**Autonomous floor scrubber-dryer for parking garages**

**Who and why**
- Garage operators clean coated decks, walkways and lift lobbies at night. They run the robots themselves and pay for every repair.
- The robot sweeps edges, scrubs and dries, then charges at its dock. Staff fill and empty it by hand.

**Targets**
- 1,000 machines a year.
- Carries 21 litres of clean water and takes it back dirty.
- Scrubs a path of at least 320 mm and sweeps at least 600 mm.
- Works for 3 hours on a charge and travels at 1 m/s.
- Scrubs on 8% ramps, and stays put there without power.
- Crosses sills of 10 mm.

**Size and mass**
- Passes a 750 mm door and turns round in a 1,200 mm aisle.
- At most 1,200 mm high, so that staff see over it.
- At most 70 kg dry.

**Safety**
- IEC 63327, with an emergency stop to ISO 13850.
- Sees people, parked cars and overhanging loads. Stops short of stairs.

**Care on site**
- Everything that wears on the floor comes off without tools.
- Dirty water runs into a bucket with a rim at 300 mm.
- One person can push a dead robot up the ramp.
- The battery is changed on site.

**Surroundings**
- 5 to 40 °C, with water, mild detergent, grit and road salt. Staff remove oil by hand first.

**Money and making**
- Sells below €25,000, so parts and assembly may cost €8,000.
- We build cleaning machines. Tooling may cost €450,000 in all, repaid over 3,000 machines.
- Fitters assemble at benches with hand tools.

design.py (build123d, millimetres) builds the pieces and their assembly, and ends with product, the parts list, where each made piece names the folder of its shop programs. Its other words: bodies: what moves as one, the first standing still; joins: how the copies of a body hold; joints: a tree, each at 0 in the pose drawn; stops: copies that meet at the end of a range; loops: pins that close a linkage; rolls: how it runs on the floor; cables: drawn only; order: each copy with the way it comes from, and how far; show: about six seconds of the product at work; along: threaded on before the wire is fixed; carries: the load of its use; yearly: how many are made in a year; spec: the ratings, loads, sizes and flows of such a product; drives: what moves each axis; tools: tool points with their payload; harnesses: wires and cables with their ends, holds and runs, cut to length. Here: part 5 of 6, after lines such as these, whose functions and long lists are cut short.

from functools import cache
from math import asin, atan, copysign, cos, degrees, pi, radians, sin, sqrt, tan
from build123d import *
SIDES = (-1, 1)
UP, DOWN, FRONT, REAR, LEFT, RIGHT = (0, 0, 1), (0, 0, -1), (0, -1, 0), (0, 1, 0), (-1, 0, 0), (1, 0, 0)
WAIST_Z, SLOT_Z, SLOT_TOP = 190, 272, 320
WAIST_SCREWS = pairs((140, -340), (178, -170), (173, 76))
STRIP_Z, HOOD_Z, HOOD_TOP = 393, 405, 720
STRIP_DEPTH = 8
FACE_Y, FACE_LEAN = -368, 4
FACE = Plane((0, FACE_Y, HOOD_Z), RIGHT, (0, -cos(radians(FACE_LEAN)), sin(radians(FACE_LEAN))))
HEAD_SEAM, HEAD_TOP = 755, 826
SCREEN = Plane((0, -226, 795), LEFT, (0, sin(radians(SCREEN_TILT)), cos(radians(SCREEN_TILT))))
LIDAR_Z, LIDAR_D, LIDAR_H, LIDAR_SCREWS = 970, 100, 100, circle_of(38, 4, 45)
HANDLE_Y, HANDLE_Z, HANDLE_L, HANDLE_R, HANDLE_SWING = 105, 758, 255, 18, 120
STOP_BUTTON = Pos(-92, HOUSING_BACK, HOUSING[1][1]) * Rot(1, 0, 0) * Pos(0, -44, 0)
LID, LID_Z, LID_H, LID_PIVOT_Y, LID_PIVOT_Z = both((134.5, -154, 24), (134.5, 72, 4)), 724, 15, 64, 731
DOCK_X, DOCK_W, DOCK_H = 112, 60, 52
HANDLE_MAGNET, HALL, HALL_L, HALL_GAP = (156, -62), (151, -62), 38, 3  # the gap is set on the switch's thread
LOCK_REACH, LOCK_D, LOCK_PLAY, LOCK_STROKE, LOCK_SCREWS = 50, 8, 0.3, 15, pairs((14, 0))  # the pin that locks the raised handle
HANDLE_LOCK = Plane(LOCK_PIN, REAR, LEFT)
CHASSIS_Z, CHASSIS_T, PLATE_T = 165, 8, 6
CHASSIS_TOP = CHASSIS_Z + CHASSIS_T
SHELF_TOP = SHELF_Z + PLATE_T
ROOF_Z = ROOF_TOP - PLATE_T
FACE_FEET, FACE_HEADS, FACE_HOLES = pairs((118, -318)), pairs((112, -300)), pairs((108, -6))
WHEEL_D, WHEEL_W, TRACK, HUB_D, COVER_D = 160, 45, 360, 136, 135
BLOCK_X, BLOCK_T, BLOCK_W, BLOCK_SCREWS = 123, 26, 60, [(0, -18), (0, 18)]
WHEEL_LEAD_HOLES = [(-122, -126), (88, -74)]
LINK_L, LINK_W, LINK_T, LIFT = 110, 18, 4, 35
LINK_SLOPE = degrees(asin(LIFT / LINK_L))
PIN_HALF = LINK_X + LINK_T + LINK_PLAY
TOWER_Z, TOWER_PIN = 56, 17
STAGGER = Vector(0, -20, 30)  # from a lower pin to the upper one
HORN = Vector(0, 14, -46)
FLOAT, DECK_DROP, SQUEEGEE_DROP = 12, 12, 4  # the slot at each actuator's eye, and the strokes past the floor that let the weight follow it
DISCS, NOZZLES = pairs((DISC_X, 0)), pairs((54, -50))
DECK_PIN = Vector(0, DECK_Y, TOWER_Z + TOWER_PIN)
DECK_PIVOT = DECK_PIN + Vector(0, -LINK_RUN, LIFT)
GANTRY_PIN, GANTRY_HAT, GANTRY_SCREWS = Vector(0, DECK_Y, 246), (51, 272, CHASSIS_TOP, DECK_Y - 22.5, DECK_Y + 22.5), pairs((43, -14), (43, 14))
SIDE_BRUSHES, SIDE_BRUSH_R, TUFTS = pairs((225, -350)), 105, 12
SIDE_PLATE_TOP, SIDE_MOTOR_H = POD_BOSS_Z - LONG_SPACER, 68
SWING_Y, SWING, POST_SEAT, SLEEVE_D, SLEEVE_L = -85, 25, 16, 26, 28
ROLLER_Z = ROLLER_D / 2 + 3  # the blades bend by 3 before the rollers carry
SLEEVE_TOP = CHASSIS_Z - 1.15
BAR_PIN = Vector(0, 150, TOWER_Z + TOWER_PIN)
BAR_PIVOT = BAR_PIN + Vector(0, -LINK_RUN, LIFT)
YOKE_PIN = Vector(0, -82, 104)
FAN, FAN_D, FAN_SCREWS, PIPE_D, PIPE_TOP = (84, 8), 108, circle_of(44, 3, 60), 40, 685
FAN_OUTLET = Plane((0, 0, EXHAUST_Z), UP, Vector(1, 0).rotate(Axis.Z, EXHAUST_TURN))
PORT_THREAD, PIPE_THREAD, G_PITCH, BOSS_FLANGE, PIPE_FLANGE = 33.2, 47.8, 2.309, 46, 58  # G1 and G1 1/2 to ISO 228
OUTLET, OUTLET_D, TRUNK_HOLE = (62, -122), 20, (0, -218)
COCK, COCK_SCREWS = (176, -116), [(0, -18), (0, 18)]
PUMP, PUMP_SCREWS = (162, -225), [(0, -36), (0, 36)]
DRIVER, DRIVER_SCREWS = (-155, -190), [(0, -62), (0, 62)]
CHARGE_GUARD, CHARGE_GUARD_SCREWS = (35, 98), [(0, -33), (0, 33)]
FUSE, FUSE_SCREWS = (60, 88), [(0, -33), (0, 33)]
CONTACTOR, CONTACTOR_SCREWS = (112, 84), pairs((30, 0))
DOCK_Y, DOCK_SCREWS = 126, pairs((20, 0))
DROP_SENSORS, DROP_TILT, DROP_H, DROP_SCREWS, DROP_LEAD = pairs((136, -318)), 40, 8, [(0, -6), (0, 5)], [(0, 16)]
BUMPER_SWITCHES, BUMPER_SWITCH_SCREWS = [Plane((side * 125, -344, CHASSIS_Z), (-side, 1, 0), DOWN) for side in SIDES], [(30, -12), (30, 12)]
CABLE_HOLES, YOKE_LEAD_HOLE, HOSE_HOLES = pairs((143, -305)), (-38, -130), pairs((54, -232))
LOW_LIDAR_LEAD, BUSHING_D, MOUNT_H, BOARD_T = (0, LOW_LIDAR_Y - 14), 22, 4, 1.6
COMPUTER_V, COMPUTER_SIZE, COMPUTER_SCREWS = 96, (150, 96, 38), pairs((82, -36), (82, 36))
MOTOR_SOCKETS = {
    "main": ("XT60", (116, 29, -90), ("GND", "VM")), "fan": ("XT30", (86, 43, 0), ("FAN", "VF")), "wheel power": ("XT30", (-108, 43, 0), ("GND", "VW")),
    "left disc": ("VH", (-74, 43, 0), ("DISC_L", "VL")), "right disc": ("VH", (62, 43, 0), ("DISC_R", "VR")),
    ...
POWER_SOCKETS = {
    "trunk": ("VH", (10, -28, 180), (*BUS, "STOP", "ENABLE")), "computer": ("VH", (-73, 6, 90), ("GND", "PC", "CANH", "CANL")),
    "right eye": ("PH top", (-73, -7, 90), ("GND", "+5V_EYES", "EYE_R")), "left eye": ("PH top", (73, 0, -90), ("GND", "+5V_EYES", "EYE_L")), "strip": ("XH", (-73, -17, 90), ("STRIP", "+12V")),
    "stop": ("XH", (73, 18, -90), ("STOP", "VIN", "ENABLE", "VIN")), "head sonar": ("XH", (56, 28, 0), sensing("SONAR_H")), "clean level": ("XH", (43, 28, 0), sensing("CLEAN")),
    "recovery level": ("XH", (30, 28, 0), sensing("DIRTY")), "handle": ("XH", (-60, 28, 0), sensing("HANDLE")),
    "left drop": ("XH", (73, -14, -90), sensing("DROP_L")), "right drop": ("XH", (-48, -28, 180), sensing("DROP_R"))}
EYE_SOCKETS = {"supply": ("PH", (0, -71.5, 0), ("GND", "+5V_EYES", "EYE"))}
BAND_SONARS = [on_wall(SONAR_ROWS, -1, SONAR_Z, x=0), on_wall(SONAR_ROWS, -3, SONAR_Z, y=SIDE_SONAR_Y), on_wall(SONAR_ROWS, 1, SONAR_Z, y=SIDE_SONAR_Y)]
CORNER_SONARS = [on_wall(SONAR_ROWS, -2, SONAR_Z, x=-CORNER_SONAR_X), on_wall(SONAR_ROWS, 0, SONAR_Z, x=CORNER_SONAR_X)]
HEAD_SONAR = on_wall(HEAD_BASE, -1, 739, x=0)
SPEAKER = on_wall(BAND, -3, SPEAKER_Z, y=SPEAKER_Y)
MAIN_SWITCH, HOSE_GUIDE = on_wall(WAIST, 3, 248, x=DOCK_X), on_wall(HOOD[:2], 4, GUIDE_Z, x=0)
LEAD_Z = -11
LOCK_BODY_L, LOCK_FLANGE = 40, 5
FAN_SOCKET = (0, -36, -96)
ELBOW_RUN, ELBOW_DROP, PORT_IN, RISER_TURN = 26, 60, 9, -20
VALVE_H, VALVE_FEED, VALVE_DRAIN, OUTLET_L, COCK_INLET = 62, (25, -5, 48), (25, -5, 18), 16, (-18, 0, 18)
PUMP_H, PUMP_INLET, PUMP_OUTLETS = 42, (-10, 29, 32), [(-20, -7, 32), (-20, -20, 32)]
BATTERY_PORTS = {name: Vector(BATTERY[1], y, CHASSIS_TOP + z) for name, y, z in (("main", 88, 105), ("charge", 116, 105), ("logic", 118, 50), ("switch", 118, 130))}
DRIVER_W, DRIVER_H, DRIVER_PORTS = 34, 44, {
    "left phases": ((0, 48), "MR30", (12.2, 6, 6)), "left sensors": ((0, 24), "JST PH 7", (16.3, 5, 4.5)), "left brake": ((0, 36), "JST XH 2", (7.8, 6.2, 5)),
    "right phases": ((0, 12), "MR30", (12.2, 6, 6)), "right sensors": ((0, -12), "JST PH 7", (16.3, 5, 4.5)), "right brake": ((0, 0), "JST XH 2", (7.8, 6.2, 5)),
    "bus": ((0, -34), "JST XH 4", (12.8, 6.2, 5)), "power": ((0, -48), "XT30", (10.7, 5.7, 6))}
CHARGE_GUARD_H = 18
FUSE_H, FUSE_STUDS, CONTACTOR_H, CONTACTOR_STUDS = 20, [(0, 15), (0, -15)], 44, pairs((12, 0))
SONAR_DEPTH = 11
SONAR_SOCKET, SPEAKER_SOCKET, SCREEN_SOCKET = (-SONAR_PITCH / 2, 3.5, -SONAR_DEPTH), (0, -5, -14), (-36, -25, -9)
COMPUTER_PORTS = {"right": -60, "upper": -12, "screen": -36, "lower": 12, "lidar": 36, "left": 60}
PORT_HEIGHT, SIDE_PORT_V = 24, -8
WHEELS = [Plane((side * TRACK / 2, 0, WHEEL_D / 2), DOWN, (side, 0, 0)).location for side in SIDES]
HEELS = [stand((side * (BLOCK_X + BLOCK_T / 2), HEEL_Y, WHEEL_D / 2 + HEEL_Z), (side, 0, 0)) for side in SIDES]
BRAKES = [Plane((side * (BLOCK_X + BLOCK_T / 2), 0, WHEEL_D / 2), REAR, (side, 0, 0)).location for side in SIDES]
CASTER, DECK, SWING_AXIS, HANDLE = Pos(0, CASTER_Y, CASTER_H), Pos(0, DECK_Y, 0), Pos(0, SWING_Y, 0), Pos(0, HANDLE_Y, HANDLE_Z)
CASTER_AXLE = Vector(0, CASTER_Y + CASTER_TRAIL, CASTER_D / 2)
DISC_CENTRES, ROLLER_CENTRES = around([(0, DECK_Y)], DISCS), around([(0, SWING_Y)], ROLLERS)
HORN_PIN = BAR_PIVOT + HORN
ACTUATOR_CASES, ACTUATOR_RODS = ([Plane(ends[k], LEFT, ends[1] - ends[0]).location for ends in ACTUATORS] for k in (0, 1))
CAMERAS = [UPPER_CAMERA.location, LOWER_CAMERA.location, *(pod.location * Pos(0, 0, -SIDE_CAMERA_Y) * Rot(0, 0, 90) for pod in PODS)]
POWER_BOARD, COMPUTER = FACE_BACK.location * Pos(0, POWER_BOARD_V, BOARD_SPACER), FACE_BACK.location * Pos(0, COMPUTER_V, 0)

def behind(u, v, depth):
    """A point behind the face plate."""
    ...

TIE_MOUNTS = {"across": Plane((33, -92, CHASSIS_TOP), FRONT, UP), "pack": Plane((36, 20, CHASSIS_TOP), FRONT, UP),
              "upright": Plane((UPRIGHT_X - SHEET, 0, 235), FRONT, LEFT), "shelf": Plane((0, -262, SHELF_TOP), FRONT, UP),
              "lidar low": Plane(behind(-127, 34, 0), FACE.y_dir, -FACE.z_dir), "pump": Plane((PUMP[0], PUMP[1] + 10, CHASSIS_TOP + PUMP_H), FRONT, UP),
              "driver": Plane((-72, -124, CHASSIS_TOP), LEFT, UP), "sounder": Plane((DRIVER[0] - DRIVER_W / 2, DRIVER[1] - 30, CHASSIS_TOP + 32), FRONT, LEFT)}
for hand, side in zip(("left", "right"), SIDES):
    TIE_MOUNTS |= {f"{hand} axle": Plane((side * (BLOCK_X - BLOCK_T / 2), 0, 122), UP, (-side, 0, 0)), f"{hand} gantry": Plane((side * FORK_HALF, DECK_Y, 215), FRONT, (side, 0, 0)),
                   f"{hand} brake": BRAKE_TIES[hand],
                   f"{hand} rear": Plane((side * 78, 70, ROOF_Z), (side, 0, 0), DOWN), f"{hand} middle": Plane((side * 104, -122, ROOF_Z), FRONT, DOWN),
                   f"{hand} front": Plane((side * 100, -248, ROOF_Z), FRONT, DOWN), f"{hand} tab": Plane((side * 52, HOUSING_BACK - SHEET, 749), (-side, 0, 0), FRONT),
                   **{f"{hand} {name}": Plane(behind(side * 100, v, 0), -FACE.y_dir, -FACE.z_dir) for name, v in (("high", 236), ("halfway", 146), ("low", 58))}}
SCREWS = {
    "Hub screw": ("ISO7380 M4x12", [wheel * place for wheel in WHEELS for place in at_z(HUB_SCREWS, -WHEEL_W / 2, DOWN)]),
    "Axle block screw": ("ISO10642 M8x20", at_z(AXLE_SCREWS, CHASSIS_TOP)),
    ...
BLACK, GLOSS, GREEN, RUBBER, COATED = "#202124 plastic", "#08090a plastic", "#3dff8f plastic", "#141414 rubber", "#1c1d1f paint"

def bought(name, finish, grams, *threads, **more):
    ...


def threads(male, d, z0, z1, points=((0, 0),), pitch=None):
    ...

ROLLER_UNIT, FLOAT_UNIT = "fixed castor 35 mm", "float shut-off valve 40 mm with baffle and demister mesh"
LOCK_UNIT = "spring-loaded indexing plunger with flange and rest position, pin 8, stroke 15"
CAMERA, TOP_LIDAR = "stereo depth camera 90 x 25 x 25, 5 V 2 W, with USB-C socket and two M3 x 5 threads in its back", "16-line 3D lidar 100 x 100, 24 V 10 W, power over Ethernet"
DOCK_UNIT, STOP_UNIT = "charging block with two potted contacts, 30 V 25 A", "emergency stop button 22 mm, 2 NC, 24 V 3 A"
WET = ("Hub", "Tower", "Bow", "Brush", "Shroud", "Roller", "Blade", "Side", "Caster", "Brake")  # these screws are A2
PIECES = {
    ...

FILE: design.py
    "Exhaust hose": bought("elbow hose 32 mm, 90 degrees", RUBBER, 75, material="rubber EPDM"),
    "Exhaust clamp": bought("worm-drive hose clip DIN 3017 32-50 x 9", "stainless steel", 18),
    "Drain clamp": bought("worm-drive hose clip DIN 3017 25-40 x 9", "stainless steel", 16),
    "Hose guide": bought("pipe clip 40 mm on a foot", BLACK, 16, material="PA6"),
    "Hose guide nut": {"bought": "ISO10511 M4", "finish": "stainless steel"},
    "Handle lock": bought(LOCK_UNIT, "blackened steel", 55),
    "Handle lock pin": bought(LOCK_UNIT, "blackened steel", 32),
    "Float cage": bought(FLOAT_UNIT, "white plastic", 70, material="PVC"),
    "Float ball": bought(FLOAT_UNIT, "#e8792b plastic", 8, material="PP", rattles=True),
    "Suction elbow": bought("hose elbow G1 x 32, with thread sealant", BLACK, 40,
                            [{"male": True, "d": PORT_THREAD, "pitch": G_PITCH, "from": [0, 4, 0], "to": [0, -PORT_IN, 0]}], material="PVC"),
    "Drain hose": bought("drain hose 25 mm with cuff and cap", RUBBER, 150, material="rubber EPDM"),
    "Hose clip": bought("self-adhesive hose cradle 30 mm", BLACK, 10, material="PA6"),
    "Level sensor": bought("ultrasonic level sensor 5 V in a rubber bung", RUBBER, 12, material="rubber EPDM"),
    "Handle switch": bought("Hall switch 5 V, M8 barrel", BLACK, 5, threads(True, 8, 0, HALL_L - 7)),
    "Switch nut": {"bought": "ISO4035 M8"},
    "Touchscreen": bought("touchscreen 7 inch, USB, 5 V 3 W, with adhesive gasket", GLOSS, 220),
    "Top lidar": bought(TOP_LIDAR, GLOSS, 850, threads(False, 4, 0, 8, LIDAR_SCREWS)),
    "Lidar spacer": bought("aluminium spacer 4.3 x 10 x 26", "aluminium", 4.5),
    "Top lidar cap": bought(TOP_LIDAR, "aluminium", 100),
    "Stop button": bought(STOP_UNIT, "#b5201c plastic", 35, threads(True, 22, 0, -12, pitch=1)),
    "Stop guard": bought("protective collar for a 22 mm stop button", "#08090a plastic", 6),
    "Stop button nut": bought("panel nut M22 x 1", BLACK, 2, threads(False, 22, 0, 4, pitch=1)),
    "Friction washer": {"bought": "NYLON M10"},
    "Disc springs": bought("three disc springs DIN 2093 B20 in series, 4.05 free, 670 N/mm", "blackened steel", 4.4, material="spring steel", flexible=True),
    "Handle rod washer": bought("washer ISO 7093 M6", "blackened steel", 3),
    "Tie mount": bought("self-adhesive cable tie mount 19 x 19", BLACK, 1, material="PA6"),
    "Cable grommet": bought("push-in cable grommet 22 mm", RUBBER, 2, material="rubber EPDM"),
    "Small grommet": bought("push-in cable grommet 16 mm", RUBBER, 1, material="rubber EPDM"),
    "Lid rod clip": {"bought": "DIN6799 4"},
    **{name: {"bought": size, **({"finish": "stainless steel"} if name.startswith(WET) else {})} for name, (size, _) in SCREWS.items()},
    "Blade screw": bought("flat knurled thumb screw DIN 653 M4 x 12", "stainless steel", 6.5, threads(True, 4, 0, -12))}


# ---------------------------------------------------------------- bodies and joints
def each(name, first, last=None):
    """Copies first to last, or 1 to first."""
    return [f"{name}-{k}" for k in (range(first, last + 1) if last else range(1, first + 1))]


def share(name, k, count):
    """The copies that belong to the k-th of like units."""
    return each(name, count * (k - 1) + 1, count * k)


def numbered(k, *names):
    return [f"{name}-{k}" for name in names]


def hinge(name, on, moves, at, axis=RIGHT, **more):
    return {"name": name, "type": "hinge", "on": on, "moves": moves, "at": list(at), "axis": list(axis), **more}

HANDS = ((1, "left"), (2, "right"))
LINK_BUSHES = {f"{name}-{first + k}": [f"Link bush-{2 * pin - 1 + k}" for pin in pins] for k in (0, 1)
               for name, first, pins in (("Link", 1, (1, 2)), ("Link", 3, (3, 4)), ("Link", 5, (5, 6)), ("Crank", 1, (7, 8)))}


def bushed(*links):
    return [copy for link in links for copy in (link, *LINK_BUSHES[link])]


def pinned(*pins):
    return [copy for k in pins for copy in numbered(k, "Link pin", "Pin clip")]


BODIES = {
    "frame": ["Chassis-1"],
    **{f"{hand} wheel": numbered(k, "Hub shell", "Hub cover", "Tyre", "Wheel rotor", "Lip seal", "Encoder ring", "Hub cap", "Hub O-ring", "Brake disc") + share("Bearing outer ring", k, 2) + share("Hub screw", k, 6) for k, hand in HANDS},
    **{f"{hand} anti-tip roller": [f"Anti-tip roller-{k}"] for k, hand in HANDS},
    "caster fork": ["Caster fork-1"],
    "caster wheel": ["Caster wheel-1"],
    "deck lower links": bushed("Link-1", "Link-2"),
    "deck upper links": bushed("Link-3", "Link-4"),
    "deck": numbered(1, "Deck plate", "Tower", "Splash shroud") + each("Tower screw", 4) + each("Brush motor", 2) + each("Brush motor screw", 8) + each("Shroud screw", 6) + each("Nozzle", 2) + pinned(2, 4),
    "deck actuator": ["Actuator case-1"] + each("Eye spacer", 2) + each("Pin spacer", 2) + pinned(10),
    "deck actuator rod": ["Actuator rod-1"],
    **{f"{hand} disc": numbered(k, "Brush motor shaft", "Brush hub", "Brush hub washer", "Brush hub screw", "Disc brush", "Brush ring") + share("Drive pin", k, 3) + share("Magnet", k, 3) for k, hand in HANDS},
    **{f"{hand} side brush": numbered(k, "Side motor shaft", "Side brush") for k, hand in HANDS},
    "yoke": ["Yoke-1", "Yoke sleeve-1"] + each("Swing bush", 2) + pinned(5, 7),
    "squeegee cranks": bushed("Crank-1", "Crank-2") + pinned(9),
    "squeegee upper links": bushed("Link-5", "Link-6"),
    "squeegee": numbered(1, "Squeegee bow", "Hose stub", "Squeegee bar", "Rear blade", "Front blade", "Rear clamp strip", "Front clamp strip") + ["Tower-2"] + each("Bow screw", 4) + each("Bow nut", 4)
    + each("Blade screw", 12) + each("Squeegee knob", 2) + each("Roller fork", 2) + each("Roller screw", 4) + pinned(6, 8),
    "squeegee actuator": ["Actuator case-2"] + each("Eye spacer", 3, 4) + each("Pin spacer", 3, 4) + pinned(11),
    "squeegee actuator rod": ["Actuator rod-2"],
    **{f"{hand} roller": [f"Roller-{k}"] for k, hand in HANDS},
    "impeller": ["Fan impeller-1"],
    "handle": ["Handle top-1", "Handle bottom-1", "Magnet-7"] + each("Handle screw", 6),
    "handle lock": ["Handle lock pin-1"],
    "lid": ["Lid-1", "Lid gasket-1"]}

DECK_STROKE = round((GANTRY_PIN - DECK_PIN).length - (GANTRY_PIN - DECK_PIVOT - Vector(0, LINK_L, 0)).length, 1)
SQUEEGEE_STROKE = round((BAR_PIVOT + HORN.rotate(Axis.X, LINK_SLOPE) - YOKE_PIN).length - (HORN_PIN - YOKE_PIN).length, 1)
LID_SWING = 99
JOINTS = [
    *(hinge(f"{hand} wheel", "frame", f"{hand} wheel", WHEELS[k - 1].position) for k, hand in HANDS),
    *(hinge(f"{hand} anti-tip roller", "frame", f"{hand} anti-tip roller", HEELS[k - 1].position) for k, hand in HANDS),
    hinge("caster swivel", "frame", "caster fork", CASTER.position, UP),
    hinge("caster wheel", "caster fork", "caster wheel", CASTER_AXLE),
    hinge("deck lower links", "frame", "deck lower links", DECK_PIVOT),
    hinge("deck upper links", "frame", "deck upper links", DECK_PIVOT + STAGGER),
    hinge("deck pin", "deck lower links", "deck", DECK_PIN),
    hinge("deck actuator eye", "frame", "deck actuator", GANTRY_PIN, slack=True),  # the floor lifts the pin along its slot
    {"name": "deck lift", "type": "slide", "on": "deck actuator", "moves": "deck actuator rod", "at": list((GANTRY_PIN + DECK_PIN) / 2), "axis": UP, "range": [-DECK_DROP, DECK_STROKE]},
    *(hinge(f"{hand} disc", "deck", f"{hand} disc", (*DISC_CENTRES[k - 1], TOWER_Z), UP) for k, hand in HANDS),
    *(hinge(f"{hand} side brush", "frame", f"{hand} side brush", (*SIDE_BRUSHES[k - 1], SIDE_PLATE_TOP), UP) for k, hand in HANDS),
    hinge("squeegee swing", "frame", "yoke", (0, SWING_Y, SLEEVE_TOP - SLEEVE_L / 2), UP, range=[-SWING, SWING]),
    hinge("squeegee cranks", "yoke", "squeegee cranks", BAR_PIVOT),
    hinge("squeegee upper links", "yoke", "squeegee upper links", BAR_PIVOT + STAGGER),
    hinge("squeegee pin", "squeegee cranks", "squeegee", BAR_PIN),
    hinge("squeegee actuator eye", "yoke", "squeegee actuator", YOKE_PIN),  # the floor draws the pin along its slot
    {"name": "squeegee lift", "type": "slide", "on": "squeegee actuator", "moves": "squeegee actuator rod", "at": list((YOKE_PIN + HORN_PIN) / 2),
     "axis": list((HORN_PIN - YOKE_PIN).normalized()), "range": [-SQUEEGEE_DROP, SQUEEGEE_STROKE]},
    *(hinge(f"{hand} roller", "squeegee", f"{hand} roller", (*ROLLER_CENTRES[k - 1], ROLLER_Z)) for k, hand in HANDS),
    hinge("fan", "frame", "impeller", (*FAN, SLOT_TOP - 60), UP),
    {"name": "handle lock", "type": "slide", "on": "frame", "moves": "handle lock", "at": list(HANDLE_LOCK.offset(LOCK_BODY_L / 2).origin), "axis": LEFT, "range": [0, LOCK_STROKE]},
    hinge("handle", "frame", "handle", HANDLE.position, LEFT, range=[0, HANDLE_SWING], after={"handle lock": LOCK_STROKE},
          holds_by=["Friction washer-1", "Handle top-1"]),  # a washer on each side bears on both halves
    hinge("lid", "frame", "lid", (0, LID_PIVOT_Y, LID_PIVOT_Z), LEFT, range=[0, LID_SWING], after={"handle": HANDLE_SWING}, holds_by="hand")]
LOOPS = [{"between": between, "at": list(at), "axis": RIGHT} for between, at in (
    (["deck upper links", "deck"], DECK_PIN + STAGGER), (["deck actuator rod", "deck"], DECK_PIN),
    (["squeegee upper links", "squeegee"], BAR_PIN + STAGGER), (["squeegee actuator rod", "squeegee cranks"], HORN_PIN))]
DRIVES = [
    *({"joint": f"{hand} wheel", "by": numbered(k, "Wheel stator", "Wheel rotor"), "rated": 5, "peak": 13, "speed": 870, "brake": True} for k, hand in HANDS),
    *({"joint": f"{hand} disc", "by": numbered(k, "Brush motor", "Brush motor shaft"), "rated": 3, "peak": 6, "speed": 1500} for k, hand in HANDS),
    *({"joint": f"{hand} side brush", "by": numbered(k, "Side motor", "Side motor shaft"), "rated": 0.5, "peak": 1.2, "speed": 720} for k, hand in HANDS),
    *({"joint": f"{name} lift", "by": numbered(k, "Actuator case", "Actuator rod"), "rated": 500, "peak": 600, "speed": 10} for k, name in ((1, "deck"), (2, "squeegee"))),
    {"joint": "fan", "by": ["Fan motor-1", "Fan impeller-1"], "rated": 0.09, "peak": 0.18, "speed": 96000}]


def mounts(*places):
    return [f"Tie mount-{k}" for k, name in enumerate(TIE_MOUNTS, 1) if name.endswith(places)]


MOUNTS_ON = {"Chassis-1": mounts("across", "driver", "pack", "brake"), "Pump-1": mounts("pump"), "Wheel driver-1": mounts("sounder"),
             "Upright-2": mounts("upright"), "Shelf-1": mounts("shelf"), "Axle block-1": mounts("left axle"), "Axle block-2": mounts("right axle"),
             "Gantry-1": mounts("gantry"), "Top plate-1": mounts("rear", "middle", "front"), "Face plate-1": mounts("high", "halfway", "low"), "Hinge bracket-1": mounts("tab")}
JOINS = [
    *([copy, host, "glue"] for host, copies in MOUNTS_ON.items() for copy in copies),
    *([*numbered(k, a, b), how] for k in (1, 2) for a, b, how in (
        ("Wheel stator", "Axle", "press"), ("Wheel rotor", "Hub shell", "glue"), ("Tyre", "Hub shell", "glue"), ("Lip seal", "Hub cover", "press"),
        ("Encoder ring", "Hub cover", "glue"), ("Hub cap", "Hub shell", "press"), ("Lead seal", "Axle", "press"), ("Side brush", "Side motor shaft", "press"))),
    *([magnet, f"Brush ring-{k}", "magnet"] for k in (1, 2) for magnet in share("Magnet", k, 3)),
    *([ring, f"Axle-{k}", "press"] for k in (1, 2) for ring in share("Bearing inner ring", k, 2)),  # a push fit against a shoulder
    *([ring, seat, "press"] for k in (1, 2) for ring, seat in zip(share("Bearing outer ring", k, 2), numbered(k, "Hub shell", "Hub cover"))),
    *([copy, f"Brush hub-{k}", how] for k in (1, 2) for name, how in (("Drive pin", "press"), ("Magnet", "glue")) for copy in share(name, k, 3)),
    *([copy, f"Upright-{k}", "press"] for k in (1, 2) for copy in share("Upright nut", k, 2)),
    *([bush, link, "press"] for link, bushes in LINK_BUSHES.items() for bush in bushes),
    *([copy, f"{host}-1", how] for host, how, copies in (
        ("Yoke", "weld", ["Yoke sleeve-1"]), ("Squeegee bow", "weld", ["Hose stub-1"]), ("Hinge bracket", "weld", each("Handle stop", 2)),  # TIG fillets
        ("Clean tank", "weld", ["Tank outlet-1"]), ("Recovery tank", "weld", each("Tank boss", 2)),  # spin welds
        ("Dock block", "glue", numbered(1, "Dock plus contact", "Dock minus contact")), ("Chassis", "press", [*each("Cable grommet", 6), "Small grommet-1"]), ("Face plate", "press", each("Cable grommet", 7, 8)),
        ("Shelf", "press", each("Lead seal", 3, 4)), ("Yoke sleeve", "press", each("Swing bush", 2)), ("Bumper", "press", each("Insert", 8)), ("Face plate", "press", each("Clinch nut", 2)),
        ("Sonar band", "glue", each("Sonar pair", 3) + each("Corner sonar", 2)), ("Head base", "glue", ["Sonar pair-4"]),
        ("Waist cover", "glue", numbered(1, "Lower guard left", "Lower guard right")),
        ("Band", "glue", numbered(1, "Upper guard left", "Upper guard right", "Speaker", "Light strip")),
        ("Fan motor", "glue", ["Fan collar-1"]), ("Face plate", "glue", each("Window pad", 2)), ("Face window", "glue", each("Window pad", 2) + each("Eye lens", 2)),
        ("Standpipe", "glue", ["Tank connector-1", "Float cage-1"]), ("Suction elbow", "glue", ["Inlet riser-1"]), ("Tank outlet", "press", ["Strainer-1"]),
        ("Drain hose", "press", ["Hose tail-1"]), ("Drain hose", "clamp", ["Drain clamp-1"]), ("Exhaust hose", "press", ["Fan motor-1"]), ("Exhaust hose", "clamp", ["Exhaust clamp-1"]),
        ("Hood", "glue", ["Hose clip-1", "Neck seal-1"]),
        ("Clean tank", "press", ["Level sensor-1"]), ("Recovery tank", "press", ["Level sensor-2"]), ("Top plate", "glue", each("Tank pad", 4)),
        ("Head cap", "glue", ["Touchscreen-1"]), ("Lidar cup", "glue", ["Lidar collar-1"]), ("Lid", "glue", ["Lid gasket-1"]), ("Handle bottom", "glue", ["Magnet-7"]))
      for copy in copies)]


# ---------------------------------------------------------------- order of assembly
def put(copies, way=None, travel=40):
    copies = [copies] if isinstance(copies, str) else copies
    return {"put": copies, **({"from": list(way), "travel": travel} if way else {})}


def drive_in(name, copies=None, clear=4):
    """A step for each direction from which these screws come."""
    size, places = SCREWS[name]
    ways = {}
    for copy in copies or each(name, len(places)):
        way = Plane(places[int(copy.rpartition("-")[2]) - 1]).z_dir
        ways.setdefault(tuple(round(v, 5) for v in way), []).append(copy)
    return [put(some, way, float(size.rpartition("x")[2]) + clear) for way, some in ways.items()]


def group(name, *steps):
    return {"group": name, "steps": list(steps)}


def from_sides(left, right, travel=20):
    return [put(left, LEFT, travel), put(right, RIGHT, travel)]


def pin_up(*pins):
    return [put([f"Link pin-{k}" for k in pins], LEFT, 2 * PIN_HALF + 4), put([f"Pin clip-{k}" for k in pins], RIGHT, 6)]


def wheel_steps(k, hand):
    out, inward = (LEFT, RIGHT) if k == 1 else (RIGHT, LEFT)
    bearings = [numbered(n, "Bearing inner ring", "Bearing outer ring") for n in (2 * k - 1, 2 * k)]
    return [group(f"{hand} stator", put(f"Axle-{k}"), put(f"Wheel stator-{k}", out)),
            group(f"{hand} cover", put(f"Hub cover-{k}"), put(bearings[1], out), put(f"Encoder ring-{k}", out), put(f"Lip seal-{k}", inward), put(f"Hub O-ring-{k}", out)),
            group(f"{hand} block", put(f"Axle block-{k}"), put(numbered(k, "Anti-tip stud", "Anti-tip roller"), out, 16)),
            group(f"{hand} wheel", put(f"Hub shell-{k}"), put(f"Tyre-{k}", out, 50), put(f"Wheel rotor-{k}", inward), put(bearings[0], inward, 50), put(f"@{hand} stator", inward, 50),
                  put(f"@{hand} cover", inward, 60), *drive_in("Hub screw", share("Hub screw", k, 6)), put(f"Hub cap-{k}", out),
                  put(numbered(k, "Wheel brake", "Brake disc"), inward, 60), put(f"@{hand} block", inward), put(share("Axle set screw", k, 2), DOWN, 16),
                  *drive_in("Brake screw", share("Brake screw", k, 3)), put(f"Lead seal-{k}", inward)),
            put(f"@{hand} wheel", DOWN, 170)]


def outward(place):
    return Plane(place).z_dir


OUT_OF_FACE, INTO_FACE = FACE.z_dir, -FACE.z_dir
ORDER = [
    put("Chassis-1"), put("Caster bracket-1", DOWN), *drive_in("Caster bracket screw"),
    put(numbered(1, "Caster stem", "Caster fork", "Caster wheel"), DOWN), put("Caster nut-1", UP, 20),
    *(group(link, put(link), put(bushes, RIGHT if int(link[-1]) % 2 else LEFT, 10)) for link, bushes in LINK_BUSHES.items()),
    group("deck actuator", put("Gantry-1"), put(numbered(1, "Actuator case", "Actuator rod"), DOWN, 100), put(each("Eye spacer", 2), FRONT),
          *from_sides("Pin spacer-1", "Pin spacer-2"), *pin_up(10)),
    put("@deck actuator", UP, 130), *drive_in("Gantry screw"),
    group("deck", put("Deck plate-1"), put("Tower-1", UP), *drive_in("Tower screw"), put(each("Nozzle", 2), UP),
          put("Splash shroud-1", DOWN), *drive_in("Shroud screw")),
    put("@deck", DOWN, 80), *from_sides("@Link-1", "@Link-2"), *from_sides("@Link-3", "@Link-4"), *pin_up(1, 2, 3, 4),
    *(put(numbered(k, "Brush motor", "Brush motor shaft"), UP, 170) for k in (1, 2)), *drive_in("Brush motor screw"),
    *(step for k, hand in HANDS for step in (
        group(f"{hand} brush hub", put(f"Brush hub-{k}"), put(share("Drive pin", k, 3) + share("Magnet", k, 3), DOWN)), put(f"@{hand} brush hub", DOWN))),
    put(each("Brush hub washer", 2), DOWN), *drive_in("Brush hub screw"),
    group("yoke", put("Yoke-1"), put("Yoke sleeve-1", UP), put("Swing bush-1", UP), put("Swing bush-2", DOWN, 60)),
    put("@yoke", DOWN), put("Swing post-1", DOWN, 100), *drive_in("Swing post screw"), put(each("Swing stop", 2), DOWN),
    put(numbered(2, "Actuator case", "Actuator rod"), DOWN, 80), put(each("Eye spacer", 3, 4), DOWN), *from_sides("Pin spacer-3", "Pin spacer-4"), *pin_up(11),
    group("bow", put("Squeegee bow-1"), put("Hose stub-1", UP), put("Tower-2", UP), *drive_in("Bow screw"), put(each("Bow nut", 4), DOWN, 12),
          *(put(numbered(k, "Roller fork", "Roller"), DOWN) for k in (1, 2)), *drive_in("Roller screw")),
    *from_sides("@Crank-1", "@Crank-2"), *from_sides("@Link-5", "@Link-6"), *pin_up(5, 7, 9), put("@bow", REAR, 80), *pin_up(6, 8),
    *(step for k, hand in HANDS for step in wheel_steps(k, hand)), *drive_in("Axle block screw"),
    put(each("Bumper mount", 4), DOWN, 20), *(put(numbered(k, "Bumper switch", "Switch plunger"), DOWN) for k in (1, 2)), *drive_in("Bumper switch screw"),
    *(group(f"{hand} side drive", put(f"Side motor plate-{k}"), put(numbered(k, "Side motor", "Side motor shaft"), UP), *drive_in("Side motor screw", share("Side motor screw", k, 2)))
      for k, hand in HANDS),
    group("bumper", put("Bumper-1"), put(each("Insert", 8), DOWN), put(each("Long spacer", 8), DOWN), put(["@left side drive", "@right side drive"], DOWN, 100), *drive_in("Side plate screw")),
    put("@bumper", FRONT, 160), *drive_in("Bumper screw"),
    put("Sonar band-1", UP, 130), *drive_in("Sonar band screw"),
    *(put(f"Sonar pair-{k}", outward(place), 16) for k, place in enumerate(BAND_SONARS, 1)),
    *(put(f"Corner sonar-{k}", outward(place), 16) for k, place in enumerate(CORNER_SONARS, 1)),
    *(group(f"{hand} upright", put(f"Upright-{k}"), put(share("Upright nut", k, 2), DOWN, 10)) for k, hand in HANDS),
    put(["@left upright", "@right upright"], UP), put(each("Post", 2) + each("Long spacer", 9, 14) + each("Board spacer", 8), UP), *drive_in("Upright screw"),
    put(each("Cable grommet", 6) + ["Small grommet-1"] + mounts("across", "driver", "pack"), UP, 12), put(mounts("brake"), DOWN, 12),
    *from_sides(mounts("upright", "right axle", "left gantry"), mounts("left axle", "right gantry"), 8),
    put(numbered(1, "Wheel driver", "Main fuse", "Contactor", "Charge guard", "Pump", "Water valve", "Drain cock"), UP), *drive_in("Unit screw", clear=160), put(mounts("pump"), UP), put(mounts("sounder"), LEFT, 8),
    put(numbered(1, "Dock block", "Dock plus contact", "Dock minus contact"), UP), *drive_in("Dock screw"),
    put("Motor board-1", UP), *drive_in("Motor board screw"), put("Battery-1", UP, 160), *drive_in("Battery screw"),
    group("waist", put("Waist cover-1"), put(numbered(1, "Lower guard left", "Lower guard right"), UP, 50),
          put("Main switch-1", outward(MAIN_SWITCH)), put("Main switch nut-1", -outward(MAIN_SWITCH), 25)),
    put("@waist", UP, 150), put("Waist front-1", FRONT, 170), *drive_in("Waist screw"),
    group("exhaust", put("Exhaust hose-1"), put("Exhaust clamp-1", -FAN_OUTLET.z_dir, 20)),
    group("shelf", put("Shelf-1"), put(each("Lead seal", 3, 4), UP, 10), put(["Fan gasket-1", "Planar lidar-1"], DOWN), put(each("Fan spacer", 3), DOWN),
          put(["Fan motor-1", "Fan impeller-1"], DOWN), *drive_in("Fan screw"), *drive_in("Planar lidar screw"),
          put("@exhaust", FAN_OUTLET.z_dir, 20), put("Fan collar-1", DOWN, 120), put("Band-1", DOWN, 280), *drive_in("Band screw"),
          put(each("Drop sensor", 2), DOWN), *drive_in("Drop sensor screw"), put(numbered(1, "Upper guard left", "Upper guard right"), DOWN, 50),
          put("Speaker-1", outward(SPEAKER)), put(each("Pillar", 2), UP), *drive_in("Pillar foot screw")),
    put("@shelf", UP, 150), *drive_in("Shelf screw"), *drive_in("Post screw"), put(["Light strip-1", *mounts("shelf")], UP),
    put(each("Door spacer", 4), REAR), put("Battery door-1", REAR), *drive_in("Door screw"),
    group("lower camera", put("Camera bezel-1"), put(numbered(2, "Depth camera", "Camera window"), OUT_OF_FACE), *drive_in("Camera screw", share("Camera screw", 2, 2))),
    group("window", put("Face window-1"), put(each("Eye lens", 2), INTO_FACE), put(each("Eye board", 2), INTO_FACE), *drive_in("Eye screw")),
    group("face", put("Face plate-1"), put(each("Clinch nut", 2), DOWN, 10), put(numbered(1, "Depth camera", "Camera window"), OUT_OF_FACE), *drive_in("Camera screw", each("Camera screw", 2)),
          put("@lower camera", OUT_OF_FACE), *drive_in("Bezel screw"), put(["Computer-1", *each("Board spacer", 9, 12), *MOUNTS_ON["Face plate-1"]], INTO_FACE), *drive_in("Computer screw"),
          put("Power board-1", INTO_FACE), *drive_in("Power board screw"), put(each("Window spacer", 2) + each("Window pad", 2) + each("Cable grommet", 7, 8), OUT_OF_FACE), put("@window", OUT_OF_FACE),
          put(each("Window washer", 2), OUT_OF_FACE), *drive_in("Window screw")),
    put("@face", UP, 100), {"put": each("Face plate screw", 2), "path": [[0, 0, 12], [0, 60, 0]]}, put(each("Rubber buffer", 3, 4), UP),
    group("clean tank", put("Clean tank-1"), put("Tank outlet-1", DOWN), put("Level sensor-1", UP)), put("@clean tank", UP, 420),
    group("recovery tank", put("Recovery tank-1"), put(each("Tank boss", 2), REAR), put("Tank connector-1", DOWN),
          *({"put": [copy], "path": [[0, 0, 200], [-40, 0, 0], [0, 0, 220]]} for copy in numbered(1, "Connector gasket", "Connector nut")), put("Standpipe-1", UP, 420),
          put(["Float cage-1", "Float ball-1"], UP, 130), put("Level sensor-2", UP)), put("@recovery tank", UP, 420),
    group("top plate", put("Top plate-1"), put([*each("Tank pad", 4), "Handle switch-1", *MOUNTS_ON["Top plate-1"]], DOWN), put("Switch nut-1", DOWN, 15)),
    put("@top plate", UP, 60), *drive_in("Top plate screw"), *drive_in("Pillar screw"),
    group("hood", put("Hood-1"), put("Hose guide-1", REAR), *drive_in("Hose guide screw"), put(each("Hose guide nut", 2), -outward(HOSE_GUIDE), 10)),
    put("@hood", UP, 340), put("Neck seal-1", UP, 70), put("Strainer-1", UP, 420), put(each("Rubber buffer", 2), UP),
    put(numbered(1, "Suction elbow", "Hose tail"), REAR), put("Hose clip-1", REAR),
    {"put": ["Inlet riser-1"], "path": [[0, -14, 0], [-50, 0, 0], [0, -82, 0], [0, 0, 120]]},
    group("drain", put("Drain hose-1"), put("Drain clamp-1", FRONT, 20)), put("@drain", REAR, 60),
    group("head base", put("Head base-1"), put("Sonar pair-4", outward(HEAD_SONAR))), put("@head base", UP), *drive_in("Head screw"),
    group("arch", put("Arch-1"), put(each("Lidar spacer", 4), UP), put(["Top lidar-1", "Top lidar cap-1"], UP), *drive_in("Top lidar screw"), put("Lidar cup-1", DOWN, 60), *drive_in("Cup screw"),
          put("Lidar collar-1", UP, 140), put("Centre stay-1", DOWN), put("Head cap-1", DOWN, 60), *drive_in("Arch screw"), put("Touchscreen-1", SCREEN.z_dir, 20)),
    put("@arch", UP), *drive_in("Cap screw"),
    group("hinge", put("Hinge bracket-1"), *from_sides("Handle stop-1", "Handle stop-2")), put("@hinge", UP), *drive_in("Hinge bracket screw"), put(mounts("tab"), FRONT, 10),
    group("lid", put("Lid-1"), put("Lid gasket-1", DOWN)), put("@lid", UP), put("Lid rod-1", LEFT, 290), *from_sides("Lid rod clip-1", "Lid rod clip-2", 6),
    group("side cameras", put("Housing back-1"), *(put(numbered(k, "Depth camera", "Camera window"), FRONT) for k in (3, 4)), *drive_in("Camera screw", each("Camera screw", 5, 8))),
    group("housing", put("Hinge housing-1"), put("Stop guard-1", outward(STOP_BUTTON)), put("Stop button-1", outward(STOP_BUTTON)),
          put("Stop button nut-1", -outward(STOP_BUTTON), 22), put("Hinge tube-1", LEFT, 280)),
    put("@housing", UP, 110), put("@side cameras", REAR, 70), *drive_in("Tab screw"), *drive_in("Housing screw"),
    group("handle", put("Handle bottom-1"), put("Magnet-7", UP), put("Handle top-1", UP), *drive_in("Handle screw")),
    put("@handle", UP, 70), put(each("Friction washer", 2), UP), put("Handle rod-1", LEFT, 360),
    *from_sides("Disc springs-1", "Disc springs-2"), *from_sides("Handle rod washer-1", "Handle rod washer-2"), *drive_in("Handle rod screw"),
    put(numbered(1, "Handle lock", "Handle lock pin"), LEFT, 25), *drive_in("Handle lock screw"),
    group("bar", put("Squeegee bar-1"), put("Rear blade-1", REAR), put("Rear clamp strip-1", REAR), put("Front blade-1", FRONT), put("Front clamp strip-1", FRONT), *drive_in("Blade screw")),
    put("@bar", DOWN, 60), put(each("Squeegee knob", 2), UP, 25),
    *(put(numbered(k, "Disc brush", "Brush ring"), DOWN) for k in (1, 2)), put(each("Side brush", 2), DOWN)]


# ---------------------------------------------------------------- wiring
BOARDS = {"Motor board": MOTOR_SOCKETS, "Power board": POWER_SOCKETS, "Eye board": EYE_SOCKETS}
COLOURS = {"GND": "black", "CANH": "yellow", "CANL": "green", "STOP": "violet", "ENABLE": "orange", **dict.fromkeys(("VM", "VF", "VW", "VL", "VR", "VA", "+5V_EYES", "VIN", "PC", "+24V", "+12V", "+5V", "+3V3"), "red")}
# Free lengths, in the order of each harness's runs.
CUT = {"Main": [22, 110, 180, 90, 110, 130, 95, 130, 120, 115, 120, 130, 140], "Fuse link": [72], "Dock": [58], "Charge": [135], "Main switch": [135], "Logic feed": [130, 220, 100],
       "Driver supply": [105], "Driver bus": [125], "Sounder": [235, 125], "Wheel left": [28, 100, 31, 185, 90, 145], "Wheel right": [28, 100, 31, 185, 125, 75, 90, 115],
       "Brake left": [105, 215], "Brake right": [108, 180, 126, 155], "Bumper left": [110, 75], "Bumper right": [110, 75],
       "Corner left": [190, 90, 70, 70, 90, 115], "Corner right": [190, 70, 70, 70, 90, 115], "Drop left": [120], "Drop right": [140],
       "Eye left": [140], "Eye right": [140], "Disc left": [140], "Disc right": [145], "Deck lift": [90], "Tank hose": [78], "Cock hose": [73],
       "Squeegee lift": [205, 100], "Pump": [95], "Front sonar": [110], "Feed hose": [109], "Brush hose left": [320], "Brush hose right": [205], "Trunk": [205, 65],
       "Computer": [125], "Light strip": [100], "Planar lidar": [205, 80], "Camera upper": [120], "Camera lower": [75], "Screen": [260], "Top lidar": [245],
       "Lidar feed": [305], "Upper left": [155, 70, 200, 240, 130, 85, 110, 145, 180, 90, 95, 95, 85, 85, 90, 105],
       "Upper right": [155, 200, 240, 130, 110, 85, 90, 95, 95, 85]}


def socket(name, board="Motor board", copy=1):
    return {"board": f"{board}-{copy}", "ref": f"J{list(BOARDS[board]).index(name) + 1}", "keyed": "label and length"}


def end(copy, at, out, by="lead", place=Location(), row=None, **more):
    """A lead, plug or terminal on a unit; at, out and row are taken from the place."""
    turn = Plane(Location((0, 0, 0), place.orientation)).from_local_coords
    return {"on": copy, "by": by, "at": list((place * Pos(at)).position), "out": list(turn(out)), **({"row": list(turn(row))} if row else {}), **more}


def mount(name, bundle=4, aside=0):
    """A cable tie on one of the mounts."""
    place = TIE_MOUNTS[name]
    return {"tie": f"Tie mount-{list(TIE_MOUNTS).index(name) + 1}", "at": list(place.from_local_coords((0, aside, MOUNT_H + bundle / 2))), "along": list(place.x_dir)}


def upper_ties(hand, bundle):
    """Those under the top plate are closed on the bench."""
    return {**{name: mount(f"{hand} {name}", bundle) for name in ("tab", "high", "halfway", "low")},
            **{name: {**mount(f"{hand} {name}", bundle), "after": "Handle switch-1"} for name in ("rear", "middle", "front")}}


def hold(at, along, tie=None):
    return {**({"tie": tie} if tie else {}), "at": list(at), "along": list(along)}


def from_socket(name, unit, size, amps, board="Motor board"):
    """Wires from a socket to a unit, pin to pin."""
    return [[net, f"{name}.{k}", f"{unit}.{k}", f"{size} {COLOURS.get(net, ('blue', 'brown', 'white')[min(k, 3) - 1])}", amps if k < 3 else 0.1]
            for k, net in enumerate(BOARDS[board][name][2], 1)]


def cable(a, b, kind="USB cable", d=3.5, amps=0.7):
    return {"kind": kind, "d": d, "from": a, "to": b, **({"amps": amps} if amps else {})}


def harness(name, after, ends, runs, wires=(), cables=(), holds=None, covered=()):
    """covered: the covers of runs, counted from 0."""
    lengths, laid = iter(CUT.get(name, ())), []
    for k, run in enumerate(runs):
        via = [item for stop in run[:-1] for item in ([stop, next(lengths, 0)] if isinstance(stop, str) else [list(stop)])] + [run[-1]]
        laid.append({"via": via, "cover": covered[k]} if k in covered else via)
    return {"name": name, "after": after, "ends": ends, "holds": holds or {}, "runs": laid, "wires": list(wires), "cables": list(cables)}


def standing(centre):
    return Pos(*centre, CHASSIS_TOP)


def battery_end(name, by):
    return end("Battery-1", BATTERY_PORTS[name], RIGHT, by, row=REAR, keyed="label and length")


def driver_end(name, **more):
    at, by, _ = DRIVER_PORTS[name]
    return end("Wheel driver-1", (*at, DRIVER_H), UP, by, standing(DRIVER), RIGHT, keyed="label and length", **more)


def sonar_end(k):
    return end(f"Sonar pair-{k}", SONAR_SOCKET, DOWN, "JST PH 3", [*BAND_SONARS, HEAD_SONAR][k - 1], RIGHT)


def computer_end(name, by="USB-A"):
    return end("Computer-1", (COMPUTER_PORTS[name], COMPUTER_SIZE[1] / 2, PORT_HEIGHT), REAR, by, COMPUTER, RIGHT, keyed="label")


def computer_side(side, by):
    return end("Computer-1", (side * COMPUTER_SIZE[0] / 2, SIDE_PORT_V, PORT_HEIGHT), (side, 0, 0), by, COMPUTER, REAR)


def side_camera_end(side):
    k = 3 + (side > 0)
    return end(f"Depth camera-{k}", (0, 0, 0), DOWN, "USB-C", CAMERAS[k - 1], RIGHT, exit=[-side, 0, 0])


def wheel_harness(k, hand, side):
    """The plugs go on once the lead is threaded. From the axle block on, the sensors' wires are screened from the phases."""
    hole, x = WHEEL_LEAD_HOLES[k - 1], side * (BLOCK_X - BLOCK_T / 2 - 8)
    plugs = {name: driver_end(f"{hand} {name}", fitted_in_place=True) for name in ("phases", "sensors")}
    if side < 0:
        way, split = [(-110, -96, 142), (*hole, CHASSIS_Z)], hold((*hole, 215), UP)
    else:
        way, split = [(*hole, CHASSIS_Z), (70, -62, 200), (42, -64, 186), "across", (14, -119, 183), (-20, -121, 181), "driver"], hold((-112, -138, 232), (-0.5, -0.3, 0.8))
    sensors = (("+5V", "red"), ("GND", "black"), ("HALL_U", "yellow"), ("HALL_V", "green"), ("HALL_W", "blue"), ("ENC_A", "white"), ("ENC_B", "grey"))
    return harness(f"Wheel {hand}", "Wheel driver-1",
                   {"motor": end(f"Wheel stator-{k}", (18, 0, LEAD_Z + 2), LEFT, place=WHEELS[k - 1], row=REAR, pitch=0.4), "jacket": {"by": "strip", **hold((x, -12, 146), FRONT)}, **plugs},
                   [["motor", (side * 168, 0, 75), "sleeve"], ["sleeve", (side * 110, 0, WHEEL_D / 2), (side * 96, 0, 95), "block"], ["block", "jacket", *way, "split"],
                    *(["split", (-144, plug["at"][1] + 6, 254), name] for name, plug in plugs.items())],
                   [*([f"PHASE_{phase}", f"motor.{n}", f"phases.{n}", f"AWG18 PTFE {colour}", 6.3] for n, phase, colour in zip((1, 2, 3), "UVW", ("yellow", "green", "blue"))),
                    *([net, f"motor.{n + 3}", f"jacket.{n}", f"AWG28 PTFE {colour}", 0.05] for n, (net, colour) in enumerate(sensors, 1))],
                   [{**cable("jacket", "sensors", "7x0.08 screened cable", 3.6, 0), "cores": [[net, str(n), str(n), colour, 0.05] for n, (net, colour) in enumerate(sensors, 1)]}],
                   {"sleeve": hold((side * 156, 0, WHEEL_D / 2), (-side, 0, 0)), "block": mount(f"{hand} axle", 5), "split": split,
                    **({name: mount(name, 6) for name in ("across", "driver")} if side > 0 else {})}, {1: "shrink"})


def brake_harness(k, hand, side):
    """It shares the wheel lead's grommet and ties."""
    x, y = WHEEL_LEAD_HOLES[k - 1]
    way = [(-128, -100, 146), (x - 5, y, CHASSIS_Z), (x - 8, y - 4, 220)] if side < 0 else [(82, -52, 154), (78, -72, 149), (x - 4, y - 4, CHASSIS_Z), (72, -72, 204), (42, -70, 192), "across", (18, -119, 190), (-20, -118, 188), "driver", (-112, -160, 226)]
    return harness(f"Brake {hand}", "Wheel driver-1", {"coil": end(f"Wheel brake-{k}", (-40, 0, 0), DOWN, place=BRAKES[k - 1]), "plug": driver_end(f"{hand} brake")},
                   [["coil", (side * 124, -40, 90), (side * BLOCK_X, -37, 148), "block", *way, (-146, DRIVER[1] + DRIVER_PORTS[f"{hand} brake"][0][1], 244), "plug"]],
                   [[net, f"coil.{n}", f"plug.{n}", f"AWG22 PTFE {colour}", 0.4] for n, net, colour in ((1, "BRAKE", "brown"), (2, "BRAKE_PLUS", "red"))],
                   holds={"block": mount(f"{hand} brake", 3), **({name: mount(name, 3, 5) for name in ("across", "driver")} if side > 0 else {})})


def bumper_harness(k, hand, side):
    name, (x, y) = f"{hand} bumper", WAIST_SCREWS[k - 1]
    return harness(f"Bumper {hand}", "Motor board-1", {"switch": end(f"Bumper switch-{k}", (38, side * 6, 16), (0, side, 0), place=BUMPER_SWITCHES[k - 1].location), name: socket(name)},
                   [["switch", (side * 124, -302, 148), (side * 140, -307, 165), (side * 139, -310, 179), "tie", (side * 124, y + 2, 228), name]], from_socket(name, "switch", "AWG26", 0.05),
                   holds={"tie": hold((x - side * 5.5, y, 202), UP, f"Long spacer-{k + 8}")})


def drop_harness(k, hand, side):
    name = f"{hand} drop"
    return harness(f"Drop {hand}", "@face", {"sensor": end(f"Drop sensor-{k}", (*DROP_LEAD[0], 0), UP, place=Pos(*DROP_SENSORS[k - 1], SLOT_TOP), row=RIGHT, pitch=1),
                                             name: {**socket(name, "Power board"), "fitted_in_place": True}},
                   [["sensor", (side * 130, -300, 352), (side * 96, -292, 368), name]], from_socket(name, "sensor", "AWG26", 0.05, "Power board"))


def corner_harness(k, hand, side):
    names = [f"{hand} {name}" for name in ("side brush", "sonar", "corner")]
    x, y = WAIST_SCREWS[k - 1]
    return harness(f"Corner {hand}", "Motor board-1",
                   {"motor": end(f"Side motor-{k}", (0, 0, SIDE_MOTOR_H), UP, "JST PH 2", Pos(*SIDE_BRUSHES[k - 1], SIDE_PLATE_TOP), RIGHT),
                    "sonar": sonar_end(k + 1), "corner": end(f"Corner sonar-{k}", (0, 5, -SONAR_DEPTH), DOWN, place=CORNER_SONARS[k - 1]), **{name: {**socket(name), "fitted_in_place": name.endswith("bumper")} for name in names}},
                   [["motor", (side * 205, -342, 136), (side * 156, -316, 134), (side * 145, -307, 150), (side * 145, -307, 176), "tie"],
                    ["sonar", (side * 165, -322, 183), "tie"], ["corner", (side * 156, -338, 183), "tie"],
                    *(["tie", (side * x, y, z), name] for name, (x, y, z) in zip(names, ((127, -326, 228), (115, -342, 234), (105, -342, 240))))],
                   [wire for name, unit, size, amps in zip(names, ("motor", "sonar", "corner"), ("AWG24", "AWG26", "AWG26"), (0.6, 0.05, 0.05)) for wire in from_socket(name, unit, size, amps)],
                   holds={"tie": hold((x, y + 6, 208), UP, f"Long spacer-{k + 8}")})


def eye_harness(k, hand, side):
    name, (u, v) = f"{hand} eye", FACE_HOLES[k - 1]
    return harness(f"Eye {hand}", "@window", {name: socket(name, "Power board"), "eye": {**socket("supply", "Eye board", k), "after": f"Eye board-{k}"}},
                   [["eye", behind(side * 85, 5, -18), behind(u, v + 3, -4), behind(u, v + 3, 15), behind(side * 90, -8, 38), name]],
                   [["GND", f"{name}.1", "eye.1", "AWG24 black", 0.2], ["+5V_EYES", f"{name}.2", "eye.2", "AWG24 red", 0.2],
                    [f"{POWER_SOCKETS[name][2][2]}>EYE", f"{name}.3", "eye.3", "AWG24 blue", 0.01]])


def hose(name, a, b, *points, size="4x2.5", after="Pump-1"):
    return harness(name, after, {"a": a, "b": b}, [["a", *points, "b"]], cables=[cable("a", "b", f"PU hose {size}", int(size.partition("x")[0]), 0)])


HANDED = [(k, hand, side) for (k, hand), side in zip(HANDS, SIDES)]
FUSE_ENDS = [end("Main fuse-1", (*at, FUSE_H), out, "ring M5", standing(FUSE), UP) for at, out in zip(FUSE_STUDS, (RIGHT, FRONT))]
CONTACTOR_ENDS = [end("Contactor-1", (*at, CONTACTOR_H), FRONT, "ring M5", standing(CONTACTOR), UP) for at in CONTACTOR_STUDS]
GUARD_ENDS = [end("Charge guard-1", (0, y, CHARGE_GUARD_H), UP, place=standing(CHARGE_GUARD), row=REAR) for y in (21, -21)]
MAIN_AMPS, UNDER_ROOF = 27, ROOF_Z - 8
COUPLING = {"by": "M8 8", "at": [0, -272, HEAD_SEAM]}
HARNESSES = [
    harness("Main", "Battery-1",
            {"pack": battery_end("main", "XT60"), "fuse": FUSE_ENDS[0], "switched": CONTACTOR_ENDS[1], "coil": end("Contactor-1", (6, -19, 14), FRONT, place=standing(CONTACTOR)),
             "blower": end("Fan motor-1", FAN_SOCKET, FRONT, "XT30", Pos(*FAN, SLOT_TOP), RIGHT), "solenoid": end("Water valve-1", (8, 17, 52), REAR, place=standing(OUTLET)),
             **{name: socket(name) for name in ("main", "fan", "contactor", "valve")}},
            [["pack", "rear"], ["rear", (82, 102, 255), (84, 105, 215), "fuse"], ["rear", (115, 84, 258), (155, 55, 238), "upright"], ["switched", (140, 48, 226), "upright"],
             ["coil", (150, 45, 205), "upright"], ["upright", "middle", "front"], ["blower", (94, -76, 228), (126, -98, 232), "middle"], ["solenoid", (92, -90, 218), (130, -100, 222), "middle"],
             ["front", (122, -270, 240), "main"], ["front", (105, -252, 238), "fan"], ["front", (134, -284, 232), "contactor"], ["front", (138, -294, 232), "valve"]],
            [["BAT", "pack.2", "fuse.1", "AWG12 silicone red", MAIN_AMPS], ["GND", "pack.1", "main.1", "AWG12 silicone black", MAIN_AMPS], ["VM", "switched.1", "main.2", "AWG12 silicone red", MAIN_AMPS],
             *from_socket("fan", "blower", "AWG16 silicone", 7.5), *from_socket("contactor", "coil", "AWG22", 0.15), *from_socket("valve", "solenoid", "AWG22", 0.2)],
            holds={"rear": hold((56, 88, 278), RIGHT), "upright": mount("upright", 9), "middle": hold((162, -125, 230), FRONT), "front": mount("pump", 10.5)}, covered={5: "braid"}),
    harness("Fuse link", "Contactor-1", {"fuse": FUSE_ENDS[1], "contactor": CONTACTOR_ENDS[0]}, [["fuse", (72, 49, 198), (94, 53, 212), "contactor"]],
            [["FUSED", "fuse.1", "contactor.1", "AWG12 silicone red", MAIN_AMPS]]),
    harness("Dock", "Dock block-1", {"dock": end("Dock block-1", (-DOCK_W / 2, -2, 36), LEFT, place=standing((DOCK_X, DOCK_Y)), row=REAR), "guard": GUARD_ENDS[0]},
            [["dock", "guard"]], [["GND", "dock.1", "guard.1", "AWG14 silicone black", 20], ["DOCK", "dock.2", "guard.2", "AWG14 silicone red", 20]]),
    harness("Charge", "Battery-1", {"guard": GUARD_ENDS[1], "pack": battery_end("charge", "XT60")},
            [["guard", (42, 82, 238), (62, 108, 260), "pack"]], [["GND", "guard.1", "pack.1", "AWG14 silicone black", 20], ["CHARGE", "guard.2", "pack.2", "AWG14 silicone red", 20]]),

    harness("Main switch", "@waist", {"button": end("Main switch-1", (0, 0, -24), DOWN, place=MAIN_SWITCH, row=RIGHT), "pack": battery_end("switch", "JST XH 2")},
            [["button", (100, 110, 280), (66, 118, 302), "pack"]], [["GND", "button.1", "pack.1", "AWG24 black", 0.01], ["ON", "button.2", "pack.2", "AWG24 white", 0.01]]),
    harness("Logic feed", "Battery-1", {"pack": battery_end("logic", "Micro-Fit 2x2"), "battery": socket("battery")},
            [["pack", (50, 100, 222), (38, 60, 200), "side", (36, -60, 192), (37, -122, 216), "tie", (41, -245, 228), "battery"]], from_socket("battery", "pack", "AWG18", 3),
            holds={"side": mount("pack", 5), "tie": mount("right gantry", 5)}, covered={0: "braid"}),
    harness("Driver supply", "Motor board-1", {"supply": driver_end("power"), "wheel power": socket("wheel power")},
            [["supply", (-130, -250, 252), "wheel power"]], from_socket("wheel power", "supply", "AWG16 silicone", 13)),
    harness("Driver bus", "Motor board-1", {"bus": driver_end("bus"), "wheel bus": socket("wheel bus")},
            [["bus", (-122, -236, 244), "wheel bus"]], from_socket("wheel bus", "bus", "AWG24", 0.1), covered={0: "twisted"}),
    harness("Sounder", "Motor board-1", {"speaker": end("Speaker-1", SPEAKER_SOCKET, DOWN, "JST PH 2", SPEAKER, RIGHT), "sounder": socket("sounder")},
            [["speaker", (-168, -52, 292), (-184, -120, 232), (-187, -170, 210), "tie", (-172, -258, 208), (-136, -284, 216), "sounder"]], from_socket("sounder", "speaker", "AWG24", 0.1),
            holds={"tie": mount("sounder", 3)}),
    *(make(*hand) for make in (wheel_harness, brake_harness, corner_harness, bumper_harness, eye_harness, drop_harness) for hand in HANDED),
    *(harness(f"Disc {hand}", "Motor board-1", {"motor": end(f"Brush motor-{k}", (*DISC_CENTRES[k - 1], TOWER_Z + 150), UP, row=RIGHT), f"{hand} disc": socket(f"{hand} disc")},
              [["motor", (side * 80, -222, 250), f"{hand} disc"]], from_socket(f"{hand} disc", "motor", "AWG18 silicone", 4.2)) for k, hand, side in HANDED),
    harness("Deck lift", "Motor board-1", {"actuator": end("Actuator case-1", (-4, -15, 25), FRONT, place=ACTUATOR_CASES[0], row=UP), "deck lift": socket("deck lift")},
            [["actuator", (10, -248, 224), "deck lift"]], from_socket("deck lift", "actuator", "AWG24 flex", 1)),
    harness("Squeegee lift", "Motor board-1", {"actuator": end("Actuator case-2", (14, 18, 12), DOWN, place=ACTUATOR_CASES[1], row=RIGHT), "squeegee lift": socket("squeegee lift")},
            [["actuator", (-16, -100, 121), (-28, -120, 138), (*YOKE_LEAD_HOLE, CHASSIS_TOP), (-36, -135, 208), "tie", (-42, -248, 220), "squeegee lift"]],
            from_socket("squeegee lift", "actuator", "AWG24 flex", 1), holds={"tie": mount("left gantry")}),
    harness("Pump", "Motor board-1", {"motor": end("Pump-1", (-10, -29, 24), FRONT, place=standing(PUMP)), "pump": socket("pump")},
            [["motor", (142, -290, 206), (126, -312, 214), "pump"]], from_socket("pump", "motor", "AWG22", 0.4)),
    harness("Front sonar", "Motor board-1", {"sonar": sonar_end(1), "front sonar": socket("front sonar")},
            [["sonar", (10, -378, 190), (3, -360, 210), "front sonar"]], from_socket("front sonar", "sonar", "AWG26", 0.05)),
    hose("Tank hose", end("Tank outlet-1", (*OUTLET, SHELF_TOP - OUTLET_L), DOWN, "fitting"), end("Water valve-1", (0, 0, VALVE_H), UP, "fitting", standing(OUTLET)), size="10x7", after="@clean tank"),
    hose("Cock hose", end("Water valve-1", VALVE_DRAIN, RIGHT, "fitting", standing(OUTLET)), end("Drain cock-1", COCK_INLET, LEFT, "fitting", standing(COCK)), size="10x7"),
    hose("Feed hose", end("Water valve-1", VALVE_FEED, RIGHT, "fitting", standing(OUTLET)), end("Pump-1", (PUMP_INLET[0], PUMP_INLET[1] + 6, PUMP_INLET[2]), REAR, "fitting", standing(PUMP)),
         (133, -144, 213), size="6x4"),
    *(hose(f"Brush hose {hand}", end("Pump-1", (x - 6, y, z), LEFT, "fitting", standing(PUMP)), end(f"Nozzle-{k}", (*NOZZLES[k - 1], TOWER_Z + 16), UP, "fitting", DECK),
           (HOSE_HOLES[k - 1][0] + 36, PUMP[1] + y, CHASSIS_TOP + z), (*HOSE_HOLES[k - 1], CHASSIS_Z)) for (k, hand), (x, y, z) in zip(HANDS, PUMP_OUTLETS[::-1])),
    harness("Trunk", "@face", {"trunk": {**socket("trunk"), "after": "Motor board-1"}, "upper": socket("trunk", "Power board")},
            [["trunk", (-9, -243, 236), (*TRUNK_HOLE, SLOT_Z), (*TRUNK_HOLE, SHELF_TOP), (0, -238, 346), "tie", "upper"]], from_socket("trunk", "upper", "AWG18", 2.5),
            holds={"tie": mount("shelf", 7)}, covered={0: "braid"}),
    harness("Computer", "Power board-1", {"computer": socket("computer", "Power board"), "inlet": computer_side(-1, "Micro-Fit 2x2")},
            [["computer", behind(86, 24, 48), behind(104, 66, 32), "inlet"]], from_socket("computer", "inlet", "AWG20", 2, "Power board")),
    harness("Light strip", "@face", {"strip": socket("strip", "Power board"), "light": end("Light strip-1", (FACE_HOLES[1][0], FACE_Y + STRIP_DEPTH, STRIP_Z + 3), REAR, row=RIGHT)},
            [["light", behind(108, -10, 10), behind(92, -18, 38), "strip"]], from_socket("strip", "light", "AWG24", 0.7, "Power board")),
